A distribution utility is putting overhead lines underground in suburbs and business parks. It needs pad-mounted medium-voltage switchgear, supplied with its base, to join three main feeders and protect one branch. Each feeder must be switched under load by one person, by hand, with no auxiliary supply. Crews must be able to see that every phase is open before they work. They must also be able to replace the branch fuses with the units and insulated sticks they already carry.

The equipment stands outdoors for decades beside public footpaths, so it must resist weather and prying. It arrives by crane truck. Cables rise from below and end in the crews' usual terminations and two-hole lugs.

| Item | Target or limit |
|---|---|
| Ways, three-phase | three switched, 600 A; one fused, 200 A |
| Voltage | 14.4 kV, 17 kV maximum, 95 kV impulse, 60 Hz |
| Fault current | 14 kA for 1 s, 36 kA peak |
| Space, base and projections included, doors shut | 2,400 wide × 2,000 deep × 1,500 mm high |
| Heaviest single lift | 1,000 kg |
| Hand force to switch | 300 N at most |
| Cables, outside diameter | feeders 53 mm, branch 30 mm |
| Lug holes | two of 14.3 mm, 44.45 mm apart |
| Fuse unit | 484 mm long; ends 35 and 23.8 mm across |
| Security | no entry for a straight 1.6 mm wire; pentagon key, 20.8 mm point to flat; padlock with 9.5 mm shackle |
| Volume | 400 a year |
| Works cost | US$20,000 at most |

---

**What the ratings ask for**

The feeders set the copper: 600 A continuously and 14 kA for a second. The 36 kA peak sets the supports. Two conductors 240 mm apart push each other with 2×10⁻⁷ × 36,000² / 0.24 = 1,080 N per metre.

For 95 kV impulse I lay out bare metal 152 mm from earth and 178 mm between phases. Where a barrier stands between, 76 mm is enough, with live metal 25 mm from the barrier. Contacts 62 mm wide at 240 mm pitch leave exactly 178 mm.

**Four bays in 2.4 metres**

| Choice | Taken | Alternative | Why it loses |
|---|---|---|---|
| Bays | two pairs, back to back | one row | four bays of 1.04 m need over 4.1 m |
| Insulation | open air with barriers | sealed gas tank | needs bushings between lugs and contacts, and gas monitoring; works against the cost limit |
| Switch drive | spring throws the blades | handle turns the blades | breaking speed would depend on the operator |
| Branch | fuse that breaks its own load | switch above the fuse | two 592 mm frames over a 470 mm cable space need 1.65 m |

The cabinet is 2,083 × 1,543 × 1,118 mm. The bus runs through the middle, where links join front and rear poles and three nested ties join left and right. Doors open at front and rear. The base is a separate pad with two cable openings, so neither lift should pass the limit.

**A throw that doesn't depend on the hand**

The handle turns a 28 mm crank against a 52 N/mm die spring, squeezing it from 28.6 to 66 mm: ½ × 52 × (66² − 28.6²) / 1,000 = 92 J. The blades stand still meanwhile, because the output lever has a 132° slot. Past dead centre, the driver's own 106° slot lets the crank run ahead of the hand and throw the blades through 80°. If they stick, a pin on the driver pries them loose.

Peak torque is about 68 N m. With the grip's sleeve drawn out, the hand acts some 0.295 m from the hub, so the force is 68 / 0.295 = 230 N. Without the sleeve it would be about 300 N, right at the limit, and friction would take it over: the sleeve has to be drawn out. A bought shock absorber at each end brakes the shaft.

**Blades, jaws and the arc**

Each blade is 40 × 6.35 mm copper: 600 / 254 = 2.4 A/mm². Bus bars of 50 × 6.35 mm run at 1.9 A/mm². Jaw fingers are split into four tongues that seat separately on the blade. They are CuCr1Zr, because the finger is its own spring.

A tungsten-copper tip and separate arcing fingers make first and break last, sparing the main contacts. They part inside a 9.5 mm slot between melamine cheeks, which give off gas and cool the arc. The open blade stands 155 mm from the jaw. It is seen through a window, and the front barrier then slides into the gap.

**A fuse that swings out under load**

The fuse keeps the 484 mm length and both end diameters, so stock units fit the same fittings. It hangs on trunnions in an open hinge and swings 45° outward on a hookstick. As it swings, it drags a rod through a small interrupter, which breaks the current inside its own housing, not at the open jaw.

On a fault the element melts and a spring pulls the arcing rod 124 mm up a boric acid liner. With the 42 mm element gone, the gap is 166 mm. Exhaust leaves downward through a copper silencer.

**Keeping people and wires out**

The shell is 3.04 mm steel. The right door overlaps the left and closes on three hooks. A 60° turn of the pentagon head lifts the latch bar 20 mm off them. The padlock holes line up only when the bar is down. The roof stands 1.21 mm off the shell: enough to breathe, too narrow for the probe wire. Corner reliefs are 1.52 mm for the same reason.

The roof's four ribs can't pass through that gap, so they stop 6 mm short of the headers. A plate at each end fills the gap there, and the rib's load crosses 8 mm of roof sheet to reach it. The ribs are channels with their webs down. A person of 1,000 N in the middle of one makes 1,000 × 1.395 / 4 = 349 N m. Together with the sheet above it, one rib has a section modulus of 3,080 mm³, so it bears 113 N/mm² of the steel's 235. With its web against the roof it would have 660 mm³ and reach 530 N/mm². It sags by 7 mm, and the bus barriers end 14 mm below it.

**Making 400 a year**

Few pieces justify dies. Contact fingers (36 each, 14,400 a year) and insulators (29 each, 11,600 a year) do.

| Pieces | Material | Process and what it asks |
|---|---|---|
| Shell, doors, roof, pockets | S235 | laser and brake; one thickness, corners closed by flanges, then welded and powder coated; roof ribs waxed inside |
| Hinges, latch bushes, earth points | stainless 304 | curled, headed, turned or sawn |
| Crank cheeks, output lever, drive pin | 42CrMo4 | cut or turned pre-hardened |
| Insulators, switch shafts | cast epoxy | gelled under pressure round inserts, blades and journals |
| Contact fingers | CuCr1Zr | progressive die, silver plated |
| Bus links and ties | copper | sawn or bent from round-edged bar |
| Fuse fittings | brass CC754S | investment cast; bores and contact faces machined |
| Handle sockets | stainless 304 | investment cast |
| Arc cheeks | melamine | compression moulded with draft |
| Barriers | GPO-3 | routed flat |
| Barrier rods, rails, spacers | pultruded GRP | sawn to length |
| Pad | concrete | cast face down round reinforcement and ferrules |

Die springs, shock absorbers, fasteners, lugs, terminations, boric acid liners and mesh pads are bought.

**Order of assembly**

1. Weld and coat the shell, then glue on its gaskets.
2. Fit bus barriers, ties and links.
3. Build each switch and the fuse mounting on its own frame, and bolt it in through the door opening.
4. Couple the hubs, fit handles and their covers, and hang the fuses.
5. Fit earth bars, barriers and windows.
6. Fit roof, doors and lifting tabs. Keepers are set to the hung doors.
7. On site, anchor the cabinet to its pad and terminate the cables.

**Check against the brief**

| Target | Verdict |
|---|---|
| Ways | met: three switches, worked by hand without a supply, and one set of fuses; load breaking to be tested |
| 600 A and 200 A | to be tested for temperature rise |
| 95 kV impulse | to be tested |
| 14 kA, 36 kA peak | to be tested |
| Space | met: 2,149 over the cover hoods (limit 2,400), 1,800 over the pad (2,000), 1,321 high (1,500) |
| Single lift | pad met: 0.377 m³ × 2,350 kg/m³ ≈ 890 kg, or about 900 kg with its steel; at 2,500 kg/m³ still about 955 kg of the 1,000, steel included. Cabinet estimated at 816 kg, to be weighed |
| Hand force | 230 N from the spring; friction to be tested |
| Cables, lugs, fuse size | met: cleats for 53 and 30 mm; 14.3 mm holes 44.45 mm apart; fuse 484 mm, ends 35 and 23.8 mm |
| Crews' sticks | 30 mm eyes on the fuses, to be tried with them |
| Key and padlock | met: 20.8 mm pentagon, 11 mm padlock holes for a 9.5 mm shackle |
| 1.6 mm wire | to be tested with doors and covers shut |
| Decades of weather, prying | not shown: needs corrosion and rain tests, and a pry bar at doors and covers |
| 400 a year | capacity to be worked out |
| Cost | not costed: parts and hours to be priced before release; served by air insulation, hand drive, folded sheet and sawn profiles |

Weak spots I accept:

- The jaw fingers run at 600 / 194 = 3.1 A/mm², denser than the bars, in exchange for flexible tongues.
- A blown fuse does not drop open. A red target shows it, and the crew must look.
- The cover hoods overhang the pad by about 15 mm a side.

Two I don't accept untested. No sum here shows load breaking in the switches and the fuse interrupters: they must break 600 A and 200 A on test, or their arc chambers must change. The other is the roof, whose strength rests on calculation. Beside a footpath people will climb up unasked, so the roof must pass a load test before release.

design.py (build123d, millimetres) builds the pieces and their assembly, and ends with product, the parts list, where each made piece names the folder of its shop programs. Its other words: bodies: what moves as one, the first standing still; joins: how the copies of a body hold; joints: a tree, each at 0 in the pose drawn; flexible: thin and springy; stops: copies that meet at the end of a range; loops: pins that close a linkage; followers: pushed along until they touch; springs: their two ends; order: each copy with the way it comes from, and how far; show: about six seconds of the product at work; bends: pressed aside as the other moves; carries: the load of its use; yearly: how many are made in a year; spec: the ratings, loads, sizes and flows of such a product; harnesses: wires and cables with their ends, holds and runs, cut to length. Part 1 of 6:

FILE: design.py
"""Pad-mounted, air-insulated, live-front switchgear for 14.4 kV: three 600 A switches and one set of 200 A fuses."""

from collections import defaultdict, namedtuple
from math import asin, atan2, copysign, cos, degrees, hypot, radians, sin, sqrt, tan

from build123d import *


# Heights count from the underside of the cabinet. A bay's sizes are those of the front right one.

# Cabinet
WIDTH, DEPTH, HEIGHT = 2083, 1543, 1118
WALL_X, FRONT_Y = WIDTH / 2, -DEPTH / 2
MAX_KV = 17

# Sheet and plate
T = 3.04  # 11 gauge; bent at an inner radius of one thickness
BEND = 2 * T  # outer radius
THIN, PLATE, BAR, HEAVY = 1.9, 4.76, 6.35, 9.53
LEAF_T = 0.76
BAR_R = 8  # inner radius of copper bars
EDGE_R, PAD_EDGE_R = 3, 2  # live edges are round against corona
RELIEF = T / 2  # no slit in the shell lets a probe wire of 1.6 in
CORNER_GAP, SIDE_BEND_STEP, END_BEND_STEP = 0.25, 55, 30  # from these angles on, the bends of a tray reach into its corners
CAST_BLEND, SEAT_BLEND = 0.8, 0.5  # inside corners of castings; the smaller where another piece seats

# Pad and gasket
PAD_W, PAD_D, PAD_H, PAD_CHAMFER = 2120, 1800, 200, 8
PAD_OPENING, PAD_OPENING_Y = (1860, 520, 50), 400
ANCHOR_X, ANCHOR_IN, ANCHOR_HOLE_D = 900, 56, 24  # the hole allows for ferrules that are cast in 6 off
ANCHOR_Y = DEPTH / 2 - ANCHOR_IN
FERRULE_D, FERRULE_L, FERRULE_THREAD = 22, 95, 40
REBAR_D, REBAR_COVER, REBAR_DEPTH = 12, 40, 78
REBAR_X, REBAR_Y, REBAR_LAYER = 995, (80, ANCHOR_Y, 840), REBAR_D - 0.04  # the layers bear on each other where they cross
GASKET_T = 3
GASKET_FREE, STOP_WASHER = 4.5, (37, 13)  # the washers keep the foam from being squeezed by more than a third

# Shell
SHOULDER_Z, SHOULDER = 1080, 22
VENT_GAP = 1.21  # narrower than the probe wire
SHELL_TOP = HEIGHT - T - VENT_GAP
WALL_FOOT, SILL_FOOT, PARTITION_FOOT, PARTITION_FLANGE = 50, 80, 26, 35
SILL_H, SILL_TOP = 34, 65
JAMB_IN, JAMB_W, JAMB_Z = 30, 42, 58  # *_IN: behind the face of the doors
LIP_IN, LIP_GAP = 10, 60
HEADER_IN, MULLION_IN = JAMB_IN + T, JAMB_IN + 2 * T
HEADER_Z, HEADER_FLANGE_IN = 1062, 76
HEADER_HALF = WALL_X - SHOULDER - T
MULLION_W, MULLION_D, MULLION_TOP = 84, 26, 1100
WALL_SECTION = [(-WALL_FOOT, 0), (0, 0), (0, SHOULDER_Z), (-SHOULDER, SHOULDER_Z), (-SHOULDER, SHELL_TOP)]
SILL_SECTION = [(HEADER_IN, SILL_TOP), (HEADER_IN, SILL_H), (0, SILL_H), (0, 0), (SILL_FOOT, 0)]
HEADER_SECTION = [(LIP_IN, HEADER_Z), (MULLION_IN, HEADER_Z), (MULLION_IN, SHELL_TOP - T), (HEADER_FLANGE_IN, SHELL_TOP - T)]
BAY_X0, BAY_X1 = T / 2, WALL_X - T
BRACKET, BRACKET_HOLE_X = (75, 50, 10, 50), 60  # long leg, short leg, wall, length
FIXING_X = (BAY_X0 + BRACKET_HOLE_X, BAY_X1 - BRACKET_HOLE_X)
SPAN_X = (FIXING_X[0] - 16, FIXING_X[1] + 16)
FIXING_SLOT = (13, 6)  # width and length, for brackets that are welded in 3 off

# Roof and lifting tabs
ROOF_OVER, ROOF_SKIRT, ROOF_DRAIN = 3, 27, (8, 18)
ROOF_STUD_X, ROOF_STUD_IN = (-900, -300, 300, 900), 58
STUD_PLATE, ROOF_RIB, ROOF_RIB_X = (70, 32), (70, 16), (-590, -120, 120, 590)  # no rib lies above a switch pole or a fuse, but all cross above the bus ties
LIFT_Z, TAB_W, TAB_TOP, TAB_DROP, TAB_EYE, TAB_EYE_D = 1050, 70, 25, 153, 118, 30
BOSS_D, BOSS_L, BOSS_THREAD, BOSS_SPIGOT_D, BOSS_OUT = 46, 38, 27, 38, ROOF_OVER + 1
TAB_SECTION = [(0, TAB_TOP), (0, -60), (10, -TAB_DROP)]

# Doors
DOOR_Z0, DOOR_Z1, DOOR_DEPTH = 42, 1080, 27
DOOR_EDGE_X, SPLIT_X, DOOR_GAP = WALL_X - 16, -40, 6
DOOR_LAP = 18
DOOR_SWING = 107
HINGE_Z, LEAF_L, HINGE_PIN_D, JAMB_LEAF_T, JAMB_LEAF_FOOT = (175, 970), 60, 8, 2.66, 28
HINGE_HEAD, HINGE_SHANK, HINGE_PIN_L, HINGE_PLAY = (12, 3), 7.8, 100, 1
HINGE_X, HINGE_IN = DOOR_EDGE_X + T + HINGE_PIN_D / 2, 7.5
LABEL, LABEL_OFF, LABEL_Z = (132, 175, 0.2), 135, 772
SIGN, SIGN_X, SIGN_DROP = (178, 127, LABEL[2]), 520, 130  # inside the doors, and below the rods of the front barriers
RATING, RATING_AT = (192, 118, 0.76), (315, 1005)
HOOD_W, HOOD_H, HOOD_D = 220, 76, 38
HOOD_X, HOOD_TOP = SPLIT_X + DOOR_GAP / 2 + T + HOOD_W / 2, DOOR_Z1 - T
HOOD_POST_D, HOOD_POSTS = 16, ((48, 1062), (165, 1036))
CUSHION_D, CUSHION_X = 12, (150, 850)
HOLDER_L, HOLDER_D, HOLDER_R, HOLDER_LEG, HOLDER_RISE = 560, 10, 15, 20, 20
HOLDER_PATH = [(0, HOLDER_RISE - HOLDER_LEG), (0, HOLDER_RISE + HOLDER_R - 1), (HOLDER_L, HOLDER_R - 1), (HOLDER_L, -HOLDER_LEG)]
HOLDER_X, HOLDER_IN, TRACK_IN = HINGE_X - 300, 18, 58
HOLDER_EYE, HOLDER_LUG, TRACK_EDGE, TRACK_NOTCH = HOLDER_D + 0.4, (20, 12), 24, (16, 142)  # the notch's length and angle

# Latch
PENTA_X, PENTA_Z, PENTA_R, PENTA_H, HOOD_HOLE_D = 17, 1036, 11.5, 19, 34
LATCH_SHAFT_D, LATCH_TURN, LATCH_LIFT = 12, 60, 20
LATCH_CRANK_R = LATCH_LIFT / 2 / sin(radians(LATCH_TURN / 2))
BUSH_D, BUSH_COLLAR, BUSH_OUT, BUSH_IN, WASHER_T = 24, 28, 4, 5, 2.5
LOCK_ARM_IN, LOCK_ARM_L, LOCK_ARM_W, LOCK_GAP, PADLOCK_D, PADLOCK_IN = -BUSH_OUT - WASHER_T - T, 70, 26, 2.5, 11, -23
BAR_IN, BAR_W, BAR_Z, BAR_PLAY = 20, 34, (105, 1038), 0.3
LATCH_BOSS_D, LATCH_CRANK_W, LATCH_PEG_D, LATCH_PIN, LATCH_PIN_IN = 24, 14, 8, (4, 24), 13.5
KEEPER_Z, KEEPER_RISE, KEEPER_LAND, KEEPER_DRAW, KEEPER_IN, KEEPER_LOW, KEEPER_WINDOW = (150, 550, 950), 16, 4, 5, 7, -12, (13, 40)
KEEPER_X, KEEPER_BACK, KEEPER_BOLT_IN, KEEPER_SETTING = (T + BAR) / 2, (44, 90), 76, 3
GUIDE_Z, GUIDE_D, GUIDE_NECK, GUIDE_THREAD, GUIDE_NUT_IN = tuple(z + 32 for z in KEEPER_Z), 16, 10, 9, BAR_IN + PLATE + BAR_PLAY
GUIDE_SLOTS = (11, 12.5, 11)  # the middle post may stand out of line
TRIP_Z, TRIP_TRAVEL, TRIP_PLAY, TRIP_BARREL, TRIP_POCKET_D, TRIP_STEP_D, TRIP_NOSE_D = 860, 7, 0.8, (24, 18), 10, 14, 8
TRIP_LEAD = 3  # it frees the bar so far before the door is home
LATCH_SPRING_Z, SPRING_WINDOW, SPRING_TONGUE = 700, (16, 118), (9, 46)
LATCH_SPRING = {"wire": 1.6, "outer": 14, "active_coils": 16, "free_length": 90, "fitted_length": 70, "ends": "closed"}
TRIP_SPRING = {"wire": 1, "outer": 9, "active_coils": 6, "free_length": 22, "fitted_length": 11.5, "ends": "closed"}

# Handle pockets; *_OUT: outside the face of the wall
POCKET_Y, POCKET_Z, POCKET_W, POCKET_H, POCKET_D = 358, 829, 236, 170, 72
POCKET_TOP = POCKET_Z + POCKET_H / 2
COVER_W, COVER_OUT, COVER_DEPTH, COVER_TOP = POCKET_W - 4, 9, 24, POCKET_TOP - 3
COVER_AXIS_OUT, COVER_AXIS_Z = 7, 735
COVER_BARREL_D, COVER_KNUCKLE_L, COVER_PIN_D = 12, 24, 6
COVER_KNUCKLE_D, COVER_KNUCKLE_BORE = 2 * COVER_AXIS_OUT, COVER_PIN_D - 0.03
COVER_BARREL_WALL, COVER_PIN_L = 2.8, 50
COVER_BARREL_L = COVER_W - 2 * COVER_KNUCKLE_L - 1
COVER_HOOD_H, COVER_HOOD_D, COVER_HOOD_TOP = 40, 24, COVER_TOP - T
TAG_HOLE_D, TAG_HOLE_AT = 7, (8, -12)
STAPLE_Z, STAPLE_OUT, STAPLE_H, STAPLE_SHANK = 888, 17.5, 19, 13
STAPLE_CRANK = (-25, 10)  # from here its root rises so far, clear of the position plate
CATCH_Y, CATCH_W, CATCH_OUT, CATCH_RIDGE, CATCH_LEAD = 70, 50, -6, 3.6, 9
COVER_LABEL, COVER_LABEL_Z = (105, 100, LABEL[2]), 822
DIAL_L, DIAL_H, DIAL_T, DIAL_R = 110, 68, 0.76, 29  # the position plate, from the hub toward the doors, and its collar round the hub
TICK_L, TICK_W, TICK_DEPTH = 10, 1, 0.3

# Bay frame
POLE_X = (230, 470, 710)
PITCH, MID_X = POLE_X[1] - POLE_X[0], POLE_X[1]
BARRIER_X = tuple(MID_X + k * PITCH for k in (-1.5, -0.5, 0.5, 1.5))
FRAME_HALF = 390  # to the middle of a side plate
CHANNEL_W, CHANNEL_D = 72, 31
UPPER_Y, UPPER_Z = -330, 1062  # face of the upper channel
LOWER_Y, LOWER_Z = -165, 470  # face of the lower channel
CLIP_W, CLIP_L, CLIP_HOLE = 32, 45, 30
INSULATOR_H, INSULATOR_D, INSULATOR_CORE, INSULATOR_END, SKIRTS, FIRST_SKIRT = 190, 89, 56, 72, 11, 14
SKIRT_ROOT, SKIRT_TIP, SKIRT_STEP = 6, 3, 6
INSERT_D, INSERT_L, INSERT_THREAD = 19, 38, 22
INSERT_RELIEF, INSERT_GROOVE, INSERT_NOSE = (30, 1), (10, 18), 3
KEY_OFF, KEY_D, KEY_L, HINGE_KEY_L, KEY_RECESS = 21.4, 6, 12, 18, (6.2, 8)

# Switch poles
SHAFT_Y, SHAFT_Z, THROW = -400, 620, 80
SHAFT_HALF, SHAFT_CORE, SHAFT_BOSS, SHAFT_BOSS_W = 380, 56, 70, 28
SHAFT_RIB, RIBS, FIRST_RIB, RIB_PITCH = 90, 5, 30, 17  # on each side of a blade
GUARD_RIB, GUARD_RIB_X, SHAFT_ROOM = 120, 110, 6  # a larger one outside each outer blade; the room in an end barrier
JOURNAL_D, JOURNAL_SQUARE, JOURNAL_ROOT, JOURNAL_ROOT_D = 25, 18, 45, 32
JOURNAL_FLAT = (10 - JOURNAL_ROOT, -10, 11, 7)  # from, to, off the axis, end radius
JOURNAL_PLAY, JOURNAL_FLOAT = 0.2, 2.5  # across and at each end, for the cast shaft and the welded frame
BEARING_D, BEARING_T, BEARING_BOLTS = 34, 12, 80
BLADE_R, BLADE_W, SECTOR_R = 220, 40, 85
CONTACT_W, CONTACT_TOP = 62, UPPER_Z - INSULATOR_H
CONTACT_Z = CONTACT_TOP - BAR
FINGER_T, FINGER_W, FINGER_BOLT_X, FINGER_PRELOAD = 2.28, 50, 21.5, 1.2  # the preload in degrees
TONGUES, FINGER_SLIT, FINGER_SLIT_Z = 4, 2.5, 20
FINGER_SECTION = [(BAR / 2, 63), (BAR / 2, 53), (7, 12), (7, 0), (CONTACT_W / 2, 0)]
ARC_FINGER_T, ARC_FINGER_Y, ARC_FINGER_FOOT, ARC_FINGER_PRELOAD = THIN, (48, 66), (12.5, -10), 2  # the preload in degrees
ARC_FINGER_SECTION = [(BAR / 2, 46), (BAR / 2, 36), (5.5, 22), (5.5, 0), (CONTACT_W / 2, 0)]  # from the main finger's foot
ARC_TIP = (12, 25, 2)  # let into the blade's corner: width, length and inner radius
SHELF_Z, TERMINAL_Y, TERMINAL_BOTTOM = 504, -445, 368
SEAT_Y = LOWER_Y - INSULATOR_H
NEMA_PITCH, NEMA_D = 44.45, 25.4 * 9 / 16  # NEMA two-hole pad
TERMINAL_HOLE_Z = tuple(432 - k * NEMA_PITCH for k in range(2))
JOINT_Y, JOINT_EDGE = tuple(-190 - k * NEMA_PITCH for k in range(2)), 20

# Arc compressor, from the centre of its round edge
CHUTE_AT, CHUTE_R, CHUTE_W, CHUTE_GAP = (-136, 232), 104, 9.5, 6  # from the switch shaft; the gap is that to the blade's tip
CHUTE_Y, CHUTE_Z = SHAFT_Y + CHUTE_AT[0], SHAFT_Z + CHUTE_AT[1]
CHUTE_VENT, CHUTE_ROOF, CHUTE_SPAN, SPLITTERS = (-24, 40), 6, 122, 4  # the span in degrees
CHEEK_T, CHEEK_DRAFT, CHEEK_MOUTH, CHEEK_RIB, CHEEK_RIB_Y = 4, 2, (9.5, 8, 14), (3, 7), (-14, 10, 34)
CHEEK_FLANGE, FLANGE_DRAFT, CHEEK_BOLT_Y, CHEEK_SETTING, FINGER_ROOM = (25, 5), 0.6, 53, 1, 1
WIPER_T, WIPER_W, WIPER_SLIT, WIPER_LIPS = 1, 27, 0.75, (4, 115)  # the lips lie between these angles

# Stored-energy mechanism; angles about +x, from the line that joins switch shaft and trunnion
HUB_Y, HUB_Z = -POCKET_Y, 856
SWING, OVERTRAVEL = 106, 14  # of the crank each side of dead centre
CHARGE, LOST_MOTION = SWING + OVERTRAVEL, 2 * SWING - THROW  # the hub's turn to its open stop, and the slot of the output lever
TRIP_LAG, PRY = 4, 7  # friction holds the crank so far past dead centre; the hub forces stuck blades so far
SLOT_PLAY = 0.5  # at each end of the drive pin's slots
PRY_R, PRY_ANGLE, PRY_D, PRY_ROOT_D, PRY_EAR_W = 114, 90, 16, 12, 24
CRANK_R, DRIVE_R, LINK_R, TRUNNION_L = 28, 80, 115, 207
DRIVE_SHAFT_D, PIN_D, LEVER_END_R, POST_D = 20, 12, 16, 16
DRIVE_BUSH_D, THRUST_D, BEAD_ROOM, POST_ROOT_D, POST_THREAD, POST_EDGE = 25, 32, 4, 12, 16, 18
LEVER_W, LEVER_BOSS_D, LINK_W = 26, 40, 24
DRIVER_END_R, STOP_GROOVE_W = 26, 12.7  # the driver's ends land in a groove of the stop blocks
ShoulderScrew = namedtuple("ShoulderScrew", "d length thread thread_l head head_h socket")  # ISO 7379
LINK_SCREW = ShoulderScrew(10, 10, 8, 13, 16, 7, 5)
LINK_BORE = LINK_SCREW.d + 0.03
CRANK_PIN_L, DIE_SPRING_D, DIE_SPRING_BORE = 24, 48, 26
DRIVE_PIN_D, DRIVE_PIN_L, DRIVE_COLLAR_D, CRANK_W = 16, 40, 20, 30
MECH_HALF = 37.5  # between the plates
AXLE_D, AXLE_BUSH_D, STOP_BLOCK, STOP_Z, STOP_FOOT = 16, 20, 35, 72, 17
AXLE_PIN, AXLE_PIN_X, AXLE_PLAY, AXLE_SQUARE, AXLE_THREAD = LATCH_PIN, -22.4, 0.15, 13, 19
DAMPER_D, DAMPER_L, DAMPER_STROKE, DAMPER_SPARE = 20, 82, 15, 1  # M20 x 1.5; the fixed stop leaves the spare stroke
DAMPER_ROD_D, DAMPER_BUTTON, DAMPER_OUT, DAMPER_THREAD, DAMPER_NUT = 6.35, (17, 7), 24, (-3, -72), (24, 6)
MECH_X = MID_X + FRAME_HALF + PLATE / 2 + MECH_HALF
EYE_T, SIDE_PLAY, PILOT_L, PILOT_BORE_L = 12, 0.3, 14, 16
CHEEK_X = EYE_T / 2 + SIDE_PLAY + BAR / 2
LEVER_X = CHEEK_X + SIDE_PLAY + BAR
DRIVE_BUSH_L = MECH_HALF - LEVER_X - BAR / 2 - SIDE_PLAY
ROD_D, ROD_SEAT, ROD_L, ROD_EYE_D, ROD_COLLAR = 24, 52, 242, 22, (47, 6)
ROD_FLAT_L, ROD_EYE_BORE, ROD_HOLE_D, ROD_HOLE_AT = 40, PIN_D + 0.03, 4, 233
TRUNNION_W, TRUNNION_T = 50, 30
HUB_D, HUB_END_X, HUB_PIN_X, HUB_HEX, HUB_BORE_L = 32, 942.5, 954, 19, 26
HUB_HOLE_D = 43  # in the pocket, for a frame that sits 3 off both ways
HEX_OUT = (-63, -47)
HUB_SHOULDER, HUB_GROOVE, HUB_LEAD = HEX_OUT[0], (16.6, 2.8), (16.4, 4)  # diameters and lengths of the detent's groove and lead-in
FLAG_R, FLAG_ANGLE, FLAG_T, FLAG_RIM, FLAG_SPOKE, FLAG_MARK = 190, 105, 1.9, 32, 20, (14, 4)
FLAG_X = MECH_HALF + PLATE + DRIVE_BUSH_L + AXLE_PLAY
SIGHT_D, SIGHT_GLASS = 22, (28, 3)

# Folding handle
STOW, ARM_DIP, ARM_SWING, GRIP_SWING = 220, 56, 160, 180
SOCKET_D, ROOT_OUT, ARM_DEEP, ARM_L, ARM_W, ELBOW_DEEP = 40, -9, 39, 122, 20, 12
GRIP_L, GRIP_D, GRIP_SKEW, GRIP_NECK, CLEVIS = 162, 16.5, 19, 20, HEAVY + 0.8
SLEEVE_D, SLEEVE_TRAVEL = 20, 70
SLEEVE_WALL, SLEEVE_Z, SLEEVE_SLOT, SLEEVE_PIN, SLEEVE_PIN_Z = 1.5, (20, 148), 4.76, (4, 18), 100  # along the grip
HUB_PIN, ARM_PIN, ELBOW_PIN, SCREW_PAD_W = (8, HUB_D), (6, 40), (5, 24), 20
DETENT, DETENT_BALL = (6, 14), 3.5
ARM_EYES = tuple(d + 0.2 for d, _ in (ARM_PIN, ELBOW_PIN))

# Fuse, from its trunnions. The unit is 484 long, as the utilities' stock 14.4 kV boric acid units are.
FUSE_Y, FUSE_SWING, FUSE_HANG, FUSE_SLOT, TAP_X, TAP_W = -530, 45, 30, 118, 70, 44
TUBE_D, TUBE_BORE, TUBE_Z = 32, 24, (-45, 387)
FUSE_FERRULE_D, FUSE_FERRULE_Z, EXHAUST_D, EXHAUST_R, BRIDGE_W = 35, (-55, 35), 22, 3, 4
BRIDGE_Z = (TUBE_Z[0] - 6, TUBE_Z[0])
CASING_Z, CAP_H, CAP_PLUG = (160, 424), 5, 8
LINER_Z, LINER_BORES = (TUBE_Z[0], CASING_Z[0]), ((18, 52), (12, 102))  # each bore's size and depth
CASING_D, CASING_BORE = 23.81, 21.01  # 15/16 in tube
COLLET_L, COLLET_D, COLLET_BASE, COLLET_SLIT, COLLET_GRIP, COLLET_BORES = 30, 11.5, 5, (0.8, 22), 6, (7.97, 9)
COLLET_FINGERS, COLLET_GROOVE, COLLET_LIP = 8, (9.8, 3), (10.8, 1.2)  # diameters and lengths
GARTER_D, GARTER_WIRE, GARTER_SPAN = 2.8, 0.6, 354  # the span in degrees
GARTER_Z = CASING_Z[0] + COLLET_L - COLLET_LIP[1] - COLLET_GROOVE[1] / 2
FUSE_SPRING = {"wire": 2.2, "outer": 20.2, "active_coils": 41, "free_length": 302, "fitted_length": 115, "ends": "closed"}
ARC_ROD_D, ARC_ROD_TIP, ARC_HEAD_D, ARC_HEAD_L, ARC_SOCKET, ARC_PIN = 8, -3, 20.6, 12, 10, (3, 18)
ARC_HEAD_Z = CASING_Z[0] + COLLET_BASE + FUSE_SPRING["fitted_length"]
ARC_PIN_Z, TARGET_D, TARGET_L = ARC_HEAD_Z + ARC_SOCKET / 2, 9, 32
ELEMENT_D, STRAIN_WIRE_D, WIRE_SOCKET, WIRE_PLAY = 2, 1, 6, 0.1
FUSE_WIRES = ((ELEMENT_D, 1.6), (STRAIN_WIRE_D, -1.2))  # each one's size, and its place off the axis
FITTING_D, FITTING_Z, FITTING_HALF, FITTING_FACE_D, FITTING_LEAD, FUSE_TRUNNION_D = 46, (-67, 35), 26, 34, 2, 12
SILENCER_D, SILENCER_BORE, SILENCER_Z = 58, 50, (-172, -73)
OUTLET_THREAD, OUTLET_RIM, OUTLET_LAP, MESH_D, MESH_L, BAFFLE_PITCH = 52, 4, 10, 49, 50, 15
VENT_D, VENT_STAGGER, VENT_RINGS = 6, 54, ((18, 10), (8, 4))  # a ring's radius and number of holes
SILENCER_THREAD, NECK_BORE, NECK_LAP = 38, 28, 8
CAP_FITTING_D, CAP_FITTING_Z, TONGUE_Z, TONGUE_END, TONGUE_BEVEL = 36, (389, 437), (411, 435), 87, (2, 6)
EAR, CLAMP_SLIT, LOWER_CLAMP, UPPER_CLAMP = 16, (1.5, 23), (-31, 24), (-26, 409)
GATE_PAD_D, GATE_PAD_Z = 16, 425
LOCATOR_D, LOCATOR_L, LOCATOR_SLOT = 3, 12, (3.175, 4)  # the pin that finds the slot in the fuse's cap
LOCATOR_Z, GATE_PAD_X = CASING_Z[1] + CAP_H - LOCATOR_SLOT[1] + LOCATOR_D / 2 + 0.1, CAP_FITTING_D / 2 + 1.5
CROSS_PIN, CROSS_PIN_D, CROSS_PIN_L, NOSE_R, NOSE_ROOT = (62, 317), 6, 40, 8, (25, 401)
RING_PIVOT, RING_PIN_D, FORK_W, FORK_GAP, FORK_ARM, FORK_ROOT, FORK_FLOOR = (22, 458), 5, 16, 7.4, 14, (21, 426), 438
RING_EYE, RING_D, RING_EYE_D, RING_BORE, RING_HEEL_Y = ((-36, 458), (-72, 420)), 44, 30, RING_PIN_D + 0.2, (-18, -12)
CLAW_Y, CLAW_Z, CLAW_TOOTH, CLAW_R, RING_RELEASE = (45, 66), (446, 454), (2.5, 6), 3, 11  # the claw is free after so many degrees
CLAW_LEAD = 3  # its ramp starts so far below its back, to pass under the pad while the fuse still leans
FUSE_PAD_FRONT, FUSE_PAD_RISER, FUSE_PAD_Z, FUSE_FINGER_W = 36, TONGUE_END + 1, CLAW_Z[1] + 2, TONGUE_Z[1] - TONGUE_Z[0]
FUSE_FINGER_SECTION = [(9.5, 59), (BAR / 2, 48), (BAR / 2, 39), (6, 0), (CONTACT_W / 2, 0)]
BACKING_T, BACKING_PRELOAD = 0.91, 6  # the preload in degrees
BACKING_SECTION = [(BAR / 2 + THIN, 44), (BAR / 2 + THIN, 39), (7.9, 8), (7.9, 0), (CONTACT_W / 2, 0)]  # from the finger's foot
FUSE_HINGE_W, FUSE_HINGE_NOSE, FUSE_HINGE_MOUTH, CROSS_PIN_BORE = 50, 20, (12, 14), 5.97
STOP_BOLT, STOP_BOLT_BORE, STOP_SLEEVE, HINGE_SPRING = ShoulderScrew(8, 80, 6, 11, 13, 5.5, 4), 8.2, (12, 51.4), (15, 8.6)
FUSE_STOP = ((FITTING_D + STOP_SLEEVE[0]) / 2, -38)  # where the open fuse meets the sleeve on the stop bolt

# Fuse interrupter, from the fuse's trunnions
TRAIL_W, TRAIL_STROKE, TRAIL_PLAY, TRAIL_SCREW_Y, TRAIL_END = 12, 150, 2, (104, 113), 269
TRAIL_KNOB, TRAILER_HEAD, TRAIL_PIN = (7, 4.8, 6), (19.5, 5), (2, 10)  # across, neck and reach; width and length
LATCH_LEAF_T, LATCH_LEAF_W, LATCH_LEAF_UP, LATCH_LEAF_NOTCH = 0.76, 40, 9.3, 22
BARB_DEPTH, BARB_RAMP, BARB_PRELOAD = 13.8, (22, 35), 1.5  # the ramp's length and slope; the preload in degrees
TRAIL_Z = CROSS_PIN[1] + LATCH_LEAF_UP - PLATE / 2
HOUSING_D, HOUSING_BORE, HOUSING_Y, HOUSING_WALL = 40, 22, (120, 243), 6
QUENCH_L, QUENCH_PLAY = 81, 0.2  # of the liner
PLUG_THREAD, PLUG_L, PLUG_FLANGE, PLUG_WEB, PLUG_BORE, PLUG_SETTING = 24, 12, (34, 9), 4, 19, 1.5
PLUG_SPIGOT, HOUSING_SCREW_L, BRACKET_KEY_Y = (30, 16), 10, 130
PLUG_FACE, BRACKET_Y = HOUSING_Y[1] - PLUG_SPIGOT[1], HOUSING_Y[1] + PLUG_FLANGE[1]
HOUSING_SCREW_Y = (PLUG_FACE + HOUSING_Y[1]) / 2
ARCING_T, ARCING_W, ARCING_PRELOAD = 0.46, 18, 2.5  # the preload in degrees
ARCING_SECTION = [(-19, 4), (-16, PLATE / 2), (-13, PLATE / 2), (-ARCING_T, 5.6)]
RESET_SPRING = {"wire": 1.2, "outer": 18, "active_coils": 27, "free_length": 252, "fitted_length": 189, "ends": "closed"}
MUFFLER_D, MUFFLER_BORE, MUFFLER_WALL, MUFFLER_THREAD, MUFFLER_VENTS = 30, 21, 4, 14, (4, 20, 5)  # the vents' size, pitch and number
MUFFLER_Y = (BRACKET_Y + PLATE, PLUG_FACE + PLUG_WEB + RESET_SPRING["fitted_length"] + TRAILER_HEAD[1])  # mouth and floor

# Bus
BUS_W, BUS_Y, TIE_LEG, BEAM_D = 50, 75, 35, 45
SPACER = (60, 35, 5)  # the channel between bus barrier and partition: width, depth and wall
PARTITION_Y = BUS_Y + SPACER[0]
LINK_Z = CONTACT_Z - BAR
TIE_Z = tuple(LINK_Z - k * (INSULATOR_H + BAR) for k in range(3))  # upper faces
BUS_SUPPORT_X = ((0,), (-300, 300), (-560, 560))  # insulators under each tie
BEAM_Z = TIE_Z[2] - BAR - INSULATOR_H

# Barriers
PANEL_HALF, PANEL_Z, PANEL_WINDOW = 1005, (20, 1085), (110, 66)  # its top clears the roof's ribs when they sag
PANEL_BOLT_X, PANEL_BOLT_Z, PARTITION_BOLT_X, PANEL_SLOT = 980, (150, 595, 1040), 21, (17, 9)
BARRIER_POST, BARRIER_POST_END = (80, 40, 6), 25
PARTITION_BOLTS = [(PARTITION_BOLT_X, z) for z in PANEL_BOLT_Z[::2]]
PANEL_BOLTS = [(s * PANEL_BOLT_X, z) for s in (-1, 1) for z in PANEL_BOLT_Z]
BARRIER_Y, BARRIER_Z = (-680, -170), (280, 1055)
BARRIER_BOLTS = [(UPPER_Y, UPPER_Z - CLIP_HOLE), (LOWER_Y - CLIP_HOLE, LOWER_Z)]
HANGER_D, HANGER_IN, HANGER_Z, FUSE_HANGER_Z = 12.7, 20, (770, 950), 975
SLIDE_Z, SLIDE_DEPTH = 715, 190
RAIL, RAIL_L, RAIL_Z, RAIL_SLOPE = (20, 20, 6), 530, 900, 38  # guides a fuse barrier down into the open gap; width, depth and wall
SPREADER_Z, SPREADER_W, SPREADER_HALF, HALVING = 320, 40, 378, 5
HOOK_L, HOOK_BOLTS, HOOK_DROP, HOOK_SLOPE, HOOK_SLOT, HOOK_MITRE = 226, 80, 28, 30, 14, 25
HOOK_WEB, HOOK_NOSE, HOOK_HEAD = 12, 16, (-10, 13)
BARRIER_LIFT, BARRIER_AWAY = 50, 400  # until its hooks are off the rod, and until it is out of the cabinet
HANDLE_LEG, HANDLE_TOP, HANDLE_EYE_D, HANDLE_EYE_OUT = 38, 24, 20, 21  # of the barriers' grips
SWITCH_BARRIER = (712, 300, 824)  # width, lower and upper edge
FUSE_BARRIER, FUSE_BARRIER_BLADE, BARRIER_LEAD = (230, 291, 988), (217, 600), (10, 25)  # the part that goes into the rails, and its lead-in
WINDOW = (760, 831, 1040)
FUSE_WINDOW_Y, FUSE_WINDOW_Z = -632, (972, BARRIER_Z[1])

# Cables and earthing
Cable = namedtuple("Cable", "d mm2 amps palm barrel cleat_bolts screen_mm2")
SOURCE_CABLE, TAP_CABLE = Cable(53, 800, 600, 68, 47, 80, 95), Cable(30, 150, 200, 32, 23.5, 60, 35)
CABLE_Y, TERMINATOR_Z, TERMINATOR_WALL, STRESS_CONE, LUG_SOCKET = TERMINAL_Y - 14, (95, 325), 3, 7, 25
CABLE_END_Z, SCREEN_Z, RING_T, LUG_T, SHRINK_GRIP = -150, 115, 1.5, 8, 0.5
RACK_Z, RACK = 42, (60, 30, 6)
CLEAT_W, CLEAT_T, CLEAT_EDGE, CLEAT_CROWN, CLEAT_GRIP = 30, 3, 12, 4, 0.5
GROUND_Y, GROUND_Z, GROUND_W, GROUND_STUD_X = -640, 150, 31.75, 880
STUD_BALL, STUD_BALL_Z, STUD_NECK, STUD_HEX, STUD_BASE, STUD_THREAD = 25, 42, 14, 27, 10, 20
SCREEN_X, SCREEN_L = tuple(x + TAP_X / 2 for x in POLE_X), 215
STATION_X, STATION_Y, STATION_L, STATION_RING_T = 130, GROUND_Y + 50, 298, 3  # the conductor from the earth electrode
BOND_X, BOND_L, BOND_AT, BOND_LOOP = 815, 400, (HINGE_X - 90, 330), (915, GROUND_Y + 55, 240)  # the door's lead
EARTH_BOSS_D, EARTH_BOSS_L, EARTH_BOSS_THREAD = 20, 25, 17
STRAP_W, STRAP_KNEE, STRAP_END = 30, 45, 16  # the frame's earth strap

# Standard parts
JOINT_D, JOINT_L = 12.7, 31.75  # 1/2-13 UNC x 1 1/4
THREAD_PITCH = {4: 0.7, 6: 1, 8: 1.25, 10: 1.5, 12: 1.75, JOINT_D: 1.954, 16: 2}
FINE_PITCH = 1.5
CLEARANCE = {4: 4.5, 6: 6.6, 8: 9, 10: 11, 12: 14, 16: 17.5}  # holes for bolts
FLANGED = {6: (10, 6.6, 14.2, 1.1), 8: (13, 8.1, 18, 1.2), 10: (15, 9.2, 22.3, 1.5), 12: (16, 11.5, 26.6, 1.8), JOINT_D: (19.05, 12.7, 27, 2.2)}  # flats, head, flange, rim
HEXAGON = {6: (10, 4, 5.2), 8: (13, 5.3, 6.8), JOINT_D: (19.05, 7.9, 11.1), 16: (24, 10, 14.8)}  # flats, head, nut
CONICAL_WASHER, JAM_NUT, LOCK_NUT = {8: (18, 2), JOINT_D: (27, 2.5)}, (13, 4), (16, 8.4, 3)

RIGHT, BACK, UP = Vector(1, 0, 0), Vector(0, 1, 0), Vector(0, 0, 1)
LEFT, FRONT, DOWN = -RIGHT, -BACK, -UP


def at(x, y, z, way=UP):
    """A place whose z axis points this way."""
    return Plane((x, y, z), z_dir=way).location


def polar(radius, angle, about=(0, 0)):
    return (about[0] + radius * cos(radians(angle)), about[1] + radius * sin(radians(angle)))


def swung(point, angle):
    return polar(hypot(*point), degrees(atan2(point[1], point[0])) + angle)


def holder_foot(angle):
    """Where the holder rod stands in its track when the door is open by this angle."""
    x, y = swung((HOLDER_X - HINGE_X, HOLDER_IN - HINGE_IN), angle)
    return HINGE_X + x - sqrt(HOLDER_L**2 - (TRACK_IN - HINGE_IN - y) ** 2)


# Places worked out from the sizes
LONG_BARS = [at(0, s * y, PAD_H - REBAR_DEPTH, RIGHT) for y in REBAR_Y for s in (-1, 1)]
CROSS_BARS = [at(s * REBAR_X, 0, PAD_H - REBAR_DEPTH + k * REBAR_LAYER, BACK) for k in (-1, 1) for s in (-1, 1)]
LATCH_PEG = polar(LATCH_CRANK_R, 180 + LATCH_TURN / 2)
PEG_X, PEG_Z = PENTA_X + LATCH_PEG[0], PENTA_Z + LATCH_PEG[1]
CRANK_PIN, DRIVE_PIN = polar(CRANK_R, -SWING), polar(DRIVE_R, 180 - SWING)
ROD_ANGLE = degrees(atan2(-CRANK_PIN[1], TRUNNION_L - CRANK_PIN[0]))
DIE_SPRING_L = hypot(TRUNNION_L - CRANK_PIN[0], CRANK_PIN[1]) - ROD_SEAT - TRUNNION_T / 2  # 178 when free
SQUARE_X = tuple(MECH_X - LEVER_X - MID_X - SHAFT_HALF + x for x in (-BAR / 2, BAR / 2 - 0.2))  # on the journal
HUB_AT = (HUB_Y - SHAFT_Y, HUB_Z - SHAFT_Z)
LINK_L, LINK_ANGLE = hypot(*HUB_AT), degrees(atan2(HUB_AT[1], HUB_AT[0]))
LEVER_ANGLE = LINK_ANGLE + 90 - SWING / 2
LINK_PIN = polar(LINK_R, LEVER_ANGLE)
PRY_PIN, PRY_EAR_ANGLE = polar(PRY_R, PRY_ANGLE), PRY_ANGLE + CHARGE - PRY + degrees(asin((PRY_D + PRY_EAR_W) / 2 / PRY_R))
SIGHT_AT = polar(FLAG_R, FLAG_ANGLE, (-HUB_AT[0], -HUB_AT[1]))  # from the hub
STOP_Y = polar(DRIVE_R, 180 - CHARGE)[0] + LEVER_END_R
STOP_GROOVE_DEPTH = DRIVER_END_R - LEVER_END_R
DAMPER_Y = STOP_Y + DAMPER_OUT - DAMPER_STROKE + DAMPER_SPARE
BLOCKS = [(STOP_Y + STOP_BLOCK / 2, s * STOP_Z) for s in (1, -1)]
POSTS = [(TRUNNION_L + 26, 36), (TRUNNION_L + 26, -36), (HUB_AT[0] + 50, HUB_AT[1])]
STOP_BOLT_AT = swung(FUSE_STOP, FUSE_SWING)
HINGE_SPRING_L = STOP_BOLT.length - 2 * (FITTING_HALF + PLATE)  # 25 when free
CLAW_FOOT = (CLAW_Y[1] - CLAW_R - RING_PIVOT[0], RING_PIVOT[1] - CLAW_Z[0] - CLAW_R)
RING_SWING = round(degrees(asin((RING_PIVOT[1] - TONGUE_Z[1] - CLAW_R) / hypot(*CLAW_FOOT)) - atan2(CLAW_FOOT[1], CLAW_FOOT[0])), 2)  # until the claw meets the tongue
GRIP_AXIS = Plane((0, -GRIP_NECK, 0), (*polar(1, 180 - GRIP_SKEW), 0), (*polar(1, 270 - GRIP_SKEW), 0))
SLEEVE_PIN_AT = GRIP_AXIS.from_local_coords((0, (SLEEVE_D - SLEEVE_PIN[1]) / 2, SLEEVE_PIN_Z))
SLEEVE_SLOT_Z = tuple(SLEEVE_PIN_Z - SLEEVE_TRAVEL / 2 + s * (SLEEVE_TRAVEL + SLEEVE_PIN[0] + 0.1 - SLEEVE_SLOT) / 2 for s in (-1, 1))
TICKS = [[(s * (DIAL_H / 2 - inset), -SIGHT_AT[0]) for inset in (2, TICK_L)] for s in (-1, 1)]
HOOD_EDGE = (COVER_OUT + COVER_HOOD_D - COVER_AXIS_OUT, COVER_HOOD_TOP - COVER_HOOD_H - COVER_AXIS_Z)
COVER_SWING = round(180 - degrees(atan2(*HOOD_EDGE) - asin(COVER_AXIS_OUT / hypot(*HOOD_EDGE))), 2)  # until the hood meets the wall


# ---------------------------------------------------------------- Sketches and features

CUT = Mode.SUBTRACT
PLANES = {"X": (Plane.YZ, (1, 0, 0)), "Y": (Plane.XZ, (0, 1, 0)), "Z": (Plane.XY, (0, 0, 1))}


def outline(*corners):
    """A polygon of corners (u, v), or (u, v, radius) where they are rounded."""
    with BuildSketch() as shape:
        Polygon(*[corner[:2] for corner in corners], align=None)
        for u, v, radius in (corner for corner in corners if len(corner) == 3):
            fillet(shape.vertices().sort_by_distance((u, v, 0))[0], radius)
    return shape.sketch


def both_sides(*corners):
    """Corners, followed by their mirror images about u = 0."""
    return [*corners, *[(-u, *rest) for u, *rest in reversed(corners)]]


def rect(u0, u1, v0, v1, radius=0):
    with BuildSketch() as shape:
        with Locations(((u0 + u1) / 2, (v0 + v1) / 2)):
            Rectangle(abs(u1 - u0), abs(v1 - v0))
        if radius:
            fillet(shape.vertices(), radius)
    return shape.sketch


def circles(d, *centres):
    with BuildSketch() as shape:
        with Locations(*(centres or [(0, 0)])):
            Circle(d / 2)
    return shape.sketch


def slot(width, *points):
    """A band with round ends along a line of points."""
    with BuildSketch() as shape:
        for a, b in zip(points, points[1:]):
            with Locations(((a[0] + b[0]) / 2, (a[1] + b[1]) / 2)):
                SlotCenterToCenter(hypot(b[0] - a[0], b[1] - a[1]), width, rotation=degrees(atan2(b[1] - a[1], b[0] - a[0])))
    return shape.sketch


def arc_slot(width, radius, start, span):
    with BuildSketch() as shape:
        SlotArc(Edge.make_three_point_arc(*[polar(radius, start + span * k) for k in (0, 0.5, 1)]), width)
    return shape.sketch


def hexagon(flats):
    with BuildSketch() as shape:
        RegularPolygon(flats / 2, 6, major_radius=False)
    return shape.sketch


def folded(points, t=T, r=None):
    """The section of a sheet that lies to the left of a line of points, bent at the inner radius r, or at a point's own."""
    headings = [degrees(atan2(b[1] - a[1], b[0] - a[0])) for a, b in zip(points, points[1:])]
    near, far = [points[0]], [polar(t, headings[0] + 90, points[0])]
    for (u, v, *own), before, after in zip(points[1:], headings, headings[1:]):
        turn, inner = (after - before + 180) % 360 - 180, own[0] if own else r or t
        near.append((u, v, inner + t if turn > 0 else inner))
        far.append((*polar(t / cos(radians(turn / 2)), before + 90 + turn / 2, (u, v)), inner if turn > 0 else inner + t))
    return outline(*near, points[-1], polar(t, headings[-1] + 90, points[-1]), *reversed(far))


def channel(width, depth, t):
    """A channel's section: the web's outer face on u = 0, the flanges toward +u."""
    return folded([(depth, width / 2), (0, width / 2), (0, -width / 2), (depth, -width / 2)], t)


def angle_section(long, short, wall):
    return outline((0, 0), (long, 0), (long, wall), (wall, wall), (wall, short), (0, short))


def prism(sketch, axis, start, end, mode=Mode.ADD):
    """Extrudes a sketch along an axis. Its u and v are y and z for "X", x and z for "Y", x and y for "Z"."""
    plane, way = PLANES[axis]
    extrude(Pos(Vector(way) * start) * (plane * sketch), end - start, dir=way, mode=mode)


def turned(*profile, axis="Z", mode=Mode.ADD):
    """Revolves a profile of (radius, length) about an axis."""
    plane, about = {"X": (Plane.YX, Axis.X), "Y": (Plane.XY, Axis.Y), "Z": (Plane.XZ, Axis.Z)}[axis]
    revolve(plane * outline(*profile), about, mode=mode)


def inside_corners(builder):
    """The hollow edges that the last feature left."""
    return builder.edges(Select.LAST).filter_by(lambda edge: edge.is_interior)


def bar_edges(builder, across):
    """The four long edges of a bent flat bar."""
    return builder.faces().filter_by(across).edges().filter_by(lambda edge: edge.length > BAR + 1)


def blind_thread(d, depth, mouth, inward):
    """The profile of a tapped hole from its mouth to the drill's point."""
    core, drilled = round(d - THREAD_PITCH[d] + 0.01, 1) / 2, depth + 2 * THREAD_PITCH[d]
    return [(r, mouth + inward * z) for r, z in ((d / 2, 0), (d / 2, depth), (core, depth), (core, drilled), (0, drilled + 0.6 * core))]


def fine_screw(d, tip, shoulder):
    """The profile of a fine outside thread, from its chamfer to its relief."""
    crest, s = d / 2, copysign(1, shoulder - tip)
    return [(crest - 1, tip), (crest, tip + s), (crest, shoulder - 3.5 * s), (crest - 1, shoulder - 2.5 * s), (crest - 1, shoulder)]


def sleeve(outer, bore, start, end, edge=0.4):
    with BuildPart() as part:
        add(tube(outer, bore, start, end))
        chamfer(part.edges().filter_by(GeomType.CIRCLE), edge)
    return part.part


def tube(outer, bore, start, end):
    with BuildPart() as part:
        prism(circles(outer), "Z", start, end)
        prism(circles(bore), "Z", start, end, CUT)
    return part.part


def pin(d, start, end, edge=0.5):
    with BuildPart() as part:
        prism(circles(d), "Z", start, end)
        chamfer(part.edges().filter_by(GeomType.CIRCLE), edge)
    return part.part


def coil(spring):
    return tube(spring["outer"], spring["outer"] - 2 * spring["wire"], 0, spring["fitted_length"])


def bent_rod(d, radius, *points):
    """Rod or wire bent along points (y, z)."""
    with BuildPart() as part:
        with BuildLine(Plane.YZ) as path:
            FilletPolyline(*points, radius=radius)
        with BuildSketch(Plane(path.line @ 0, z_dir=path.line % 0)):
            Circle(d / 2)
        sweep(path=path.line)
    return part.part


def short_of_step(low, high, angle):
    """Covers the section of a tray's sheet, which is flat from u = low to high, and of its bends as far as this angle."""
    return outline(polar(2 * BEND, angle - 90, (high, BEND)), (high, BEND), (low, BEND), polar(2 * BEND, -angle - 90, (low, BEND)))


def tray(width, height, depth, open_below=False):
    """A sheet in z = 0 to T with flanges up to depth. The upper and lower flanges close the corners, which are then welded."""
    x, y = width / 2, height / 2
    low, ends = -y if open_below else -y + BEND, (-1, 1)[open_below:]
    with BuildPart() as side_bends:
        prism(folded([(-x, depth), (-x, 0), (x, 0), (x, depth)]), "Y", -y if open_below else low - T / 2, y - BEND + T / 2)
        for end in ends:
            prism(short_of_step(-x + BEND, x - BEND, SIDE_BEND_STEP), "Y", end * (y - BEND), end * y, CUT)
    with BuildPart() as part:
        prism(folded([(-y, depth), (-y, 0), (y, 0), (y, depth)][open_below:]), "X", -x + T, x - T)
        for side in (-1, 1):
            prism(short_of_step(low, y - BEND, END_BEND_STEP), "X", side * (x - BEND), side * x, CUT)
        add(side_bends.part)
        for side in (-1, 1):
            prism(rect(side * x, side * (x - T), -y if open_below else -y + T + CORNER_GAP, y - T - CORNER_GAP), "Z", BEND, depth)
        for end in ends:
            prism(rect(-x, x, end * y, end * (y - T)), "Z", BEND, depth)
    return part.part


# ---------------------------------------------------------------- Pad and shell


def make_pad():
    """Reinforced. A long bar passes through each pair of ferrules, by which it is also lifted."""
    with BuildPart() as pad:
        prism(rect(-PAD_W / 2, PAD_W / 2, -PAD_D / 2, PAD_D / 2), "Z", 0, PAD_H)
        chamfer(pad.edges().group_by(Axis.Z)[-1], PAD_CHAMFER)
        with BuildSketch():
            with Locations((0, PAD_OPENING_Y), (0, -PAD_OPENING_Y)):
                RectangleRounded(*PAD_OPENING)
        extrude(amount=PAD_H, mode=CUT)
        with Locations((0, 0, PAD_H)), GridLocations(2 * ANCHOR_X, 2 * ANCHOR_Y, 2, 2):
            Hole(FERRULE_D / 2, FERRULE_L)
        with Locations(*LONG_BARS):
            add(make_long_bar(), mode=CUT)
        with Locations(*CROSS_BARS):
            add(make_cross_bar(), mode=CUT)
    return pad.part


def reinforcing_bar(span):
    with BuildPart() as bar:
        Cylinder(REBAR_D / 2, span - 2 * REBAR_COVER)
    return bar.part


def make_long_bar():
    return reinforcing_bar(PAD_W)


def make_cross_bar():
    return reinforcing_bar(PAD_D)


def make_sill_gasket():
    with BuildPart() as gasket:
        prism(rect(-WALL_X + 1, WALL_X - 1, 1, SILL_FOOT), "Z", -GASKET_FREE, 0)
        for x in (-ANCHOR_X, ANCHOR_X):
            prism(slot(STOP_WASHER[0] + ANCHOR_HOLE_D / 2, (x, ANCHOR_IN), (x, SILL_FOOT)), "Z", -GASKET_FREE, 0, CUT)
    return gasket.part


def make_wall_gasket():
    half = DEPTH / 2 - SILL_FOOT
    with BuildPart() as gasket:
        prism(rect(-WALL_FOOT, -1, -half, half), "Z", -GASKET_FREE, 0)
    return gasket.part

def side_wall(*pockets):
    """The outer face lies on x = 0."""
    end = DEPTH / 2
    jamb, lip, foot = end - JAMB_IN, end - LIP_IN, end - SILL_FOOT
    with BuildPart() as wall:
        prism(folded(WALL_SECTION), "Y", -jamb + BEND, jamb - BEND)
        prism(folded([(-JAMB_W, -lip), (-JAMB_W, -jamb), (0, -jamb), (0, jamb), (-JAMB_W, jamb), (-JAMB_W, lip)]), "Z", JAMB_Z, SHOULDER_Z - BEND)
        for s in (-1, 1):  # a toe closes each end of the sills
            prism(rect(s * foot, s * end, 0, BEND), "X", -WALL_FOOT, 0, CUT)
            prism(outline((s * foot, 0), (s * end, 0, BEND), (s * end, SILL_H, BEND), (s * jamb, SILL_H), (s * jamb, JAMB_Z), (s * foot, JAMB_Z)), "X", -T, 0)
            prism(rect(s * foot, s * (foot + RELIEF), 0, BEND + RELIEF), "X", -T, 0, CUT)
            prism(rect(s * (jamb - BEND - RELIEF), s * end, JAMB_Z - RELIEF, JAMB_Z), "X", -T, 0, CUT)
        for y in pockets:
            prism(rect(y - POCKET_W / 2, y + POCKET_W / 2, POCKET_TOP - POCKET_H, POCKET_TOP, 2), "X", -T, 0, CUT)
        prism(circles(BOSS_SPIGOT_D + 0.2, (0, LIFT_Z)), "X", -T, 0, CUT)
    return wall.part


def make_right_wall():
    return side_wall(-POCKET_Y, POCKET_Y)


def make_left_wall():
    return side_wall(POCKET_Y)


def make_sill():
    """It runs from wall to wall, and each end is welded all along."""
    with BuildPart() as sill:
        prism(folded(SILL_SECTION), "X", -BAY_X1, BAY_X1)
        for s in (-1, 1):  # behind the jambs, the upstand clears their bends
            prism(rect(JAMB_IN, SILL_FOOT, JAMB_Z - CORNER_GAP, SILL_TOP), "X", s * (WALL_X - BEND - CORNER_GAP), s * WALL_X, CUT)
        prism(circles(ANCHOR_HOLE_D, (-ANCHOR_X, ANCHOR_IN), (ANCHOR_X, ANCHOR_IN)), "Z", 0, T, CUT)
    return sill.part


def make_header():
    """An ear at each end laps the jamb, closes the end of the wall's shoulder, and is welded to both."""
    lip_end, low, bend, jamb_top = WALL_X - JAMB_W - T - 1, HEADER_Z + BEND + 0.5, WALL_X - BEND - CORNER_GAP, SHOULDER_Z - BEND
    ear = [(bend, low), (bend, jamb_top), (WALL_X, jamb_top), (WALL_X, SHOULDER_Z, BEND - 0.5), (WALL_X - SHOULDER, SHOULDER_Z), (HEADER_HALF, SHOULDER_Z + BEND)]
    with BuildPart() as header:
        prism(folded(HEADER_SECTION), "X", -HEADER_HALF, HEADER_HALF)
        for x0, x1 in ((-WALL_X, -lip_end), (-LIP_GAP, LIP_GAP), (lip_end, WALL_X)):  # the gutter clears jambs and latch
            prism(rect(0, MULLION_IN, HEADER_Z, low), "X", x0, x1, CUT)
        prism(outline(*both_sides(*ear)), "Y", HEADER_IN, MULLION_IN)
        prism(circles(CLEARANCE[10], *[(x, ROOF_STUD_IN) for x in ROOF_STUD_X]), "Z", SHELL_TOP - T, SHELL_TOP, CUT)
    return header.part


def make_mullion():
    with BuildPart() as mullion:
        prism(Rot(0, 0, 90) * channel(MULLION_W, MULLION_D, T), "Z", T, MULLION_TOP)
        for z in KEEPER_Z:
            prism(rect(KEEPER_X - BAR / 2 - 1, KEEPER_X + BAR / 2 + 1, z + KEEPER_LOW - KEEPER_RISE - 1, z + KEEPER_RISE + KEEPER_SETTING, 1), "Y", 0, T, CUT)
    return mullion.part


def make_partition():
    front = FRONT_Y + MULLION_IN + T
    with BuildPart() as partition:
        prism(folded([(PARTITION_FLANGE, -PARTITION_Y), (-T / 2, -PARTITION_Y), (-T / 2, front)]), "Z", T + BEND, MULLION_TOP)
        prism(folded([(-PARTITION_FOOT, T), (T / 2, T), (T / 2, SILL_H)]), "Y", front, -PARTITION_Y - BEND)
        prism(circles(CLEARANCE[6], *PARTITION_BOLTS), "Y", -PARTITION_Y - T, -PARTITION_Y, CUT)
        prism(circles(8 + 2 * KEEPER_SETTING, *[(FRONT_Y + KEEPER_BOLT_IN, z) for z in KEEPER_Z]), "X", -T, T, CUT)
    return partition.part


def make_barrier_post():
    """Sawn angle: the short leg lies on the wall at x = 0, the barrier inside the long one."""
    (long, short, wall), bolts = BARRIER_POST, [z - PANEL_BOLT_Z[1] for z in PANEL_BOLT_Z]
    with BuildPart() as post:
        prism(angle_section(long, short, wall), "Z", bolts[0] - BARRIER_POST_END, bolts[-1] + BARRIER_POST_END)
        prism(circles(6, *[(BAY_X1 - PANEL_BOLT_X, z) for z in bolts]), "Y", 0, wall, CUT)  # M6
    return post.part


def make_frame_bracket():
    """Sawn angle: the short leg lies on the wall at x = 0, the seat is y = 0."""
    long, short, wall, length = BRACKET
    with BuildPart() as bracket:
        prism(angle_section(long, short, wall), "Z", -length / 2, length / 2)
        prism(circles(10, (BRACKET_HOLE_X, 0)), "Y", 0, wall, CUT)  # M10
    return bracket.part


def make_ground_pad():
    """The same angle in stainless steel, left bare."""
    return make_frame_bracket()


def make_cable_rack():
    """Sawn channel, tapped for the cleats of either kind of bay."""
    half, depth, wall = RACK[0] / 2, *RACK[1:]
    bolts = sorted({x + s * cable.cleat_bolts / 2 for x, cable in ((0, SOURCE_CABLE), (TAP_X, TAP_CABLE)) for s in (-1, 1)})
    with BuildPart() as rack:
        prism(rect(-half, half, 0, depth), "Z", BAY_X0, BAY_X1)
        prism(rect(wall - half, half - wall, wall, depth), "Z", BAY_X0, BAY_X1, CUT)
        prism(circles(6, *[(0, x + bolt) for x in POLE_X for bolt in bolts]), "Y", 0, wall, CUT)  # M6
    return rack.part


def make_bus_beam():
    with BuildPart() as beam:
        prism(Rot(0, 0, -90) * channel(CHANNEL_W, BEAM_D, PLATE), "X", -BAY_X1, BAY_X1)
        prism(circles(CLEARANCE[10], *[(x, 0) for x in BUS_SUPPORT_X[2]]), "Z", -PLATE, 0, CUT)
    return beam.part


def make_lifting_boss():
    """Its spigot stands through the wall, so that the raised tab clears the roof."""
    r, spigot, shoulder = BOSS_D / 2, BOSS_SPIGOT_D / 2, -BOSS_OUT - T
    with BuildPart() as boss:
        turned(*blind_thread(16, BOSS_THREAD, 0, -1), (0, -BOSS_L), (r - 8, -BOSS_L), (r, 8 - BOSS_L), (r, shoulder), (spigot, shoulder), (spigot, -0.5), (spigot - 0.5, 0))
    return boss.part


def make_lifting_tab():
    """For lifting with a spreader bar it is turned over, with its eye upward and inward."""
    with BuildPart() as tab:
        prism(folded(TAB_SECTION, BAR, BAR_R), "Y", -TAB_W / 2, TAB_W / 2)
        prism(circles(CLEARANCE[16]), "X", 0, BAR, CUT)
        knee, tip = (Vector(x, 0, z) for x, z in TAB_SECTION[1:])
        along = (tip - knee).normalized()
        with BuildSketch(Plane(knee + along * (TAB_EYE + knee.Z), z_dir=along.cross(Vector(0, 1, 0)))):
            Circle(TAB_EYE_D / 2)
        extrude(amount=2 * BAR, both=True, mode=CUT)
    return tab.part


def make_roof():
    """Drawn top face down. Its underside has a thick insulating coat against condensation."""
    width = WIDTH + 2 * ROOF_OVER
    with BuildPart() as roof:
        add(tray(width, DEPTH + 2 * ROOF_OVER, ROOF_SKIRT))
        prism(slot(ROOF_DRAIN[0], (0, ROOF_SKIRT - ROOF_DRAIN[1] + ROOF_DRAIN[0] / 2), (0, ROOF_SKIRT)), "X", -width / 2, width / 2, CUT)
    return roof.part


def make_roof_rib():
    """Its web lies below, where it stiffens the roof most; the flanges are welded to the sheet."""
    half = DEPTH / 2 - HEADER_FLANGE_IN - 6
    with BuildPart() as rib:
        prism(Rot(0, 0, 90) * channel(*ROOF_RIB, T), "Y", -half, half)
    return rib.part


def make_stud_plate():
    """Holds the roof off the header, so that the cabinet breathes. Half of them have no stud, and carry the ribs' ends."""
    with BuildPart() as plate:
        with BuildSketch():
            RectangleRounded(*STUD_PLATE, 4)
        extrude(amount=VENT_GAP)
    return plate.part
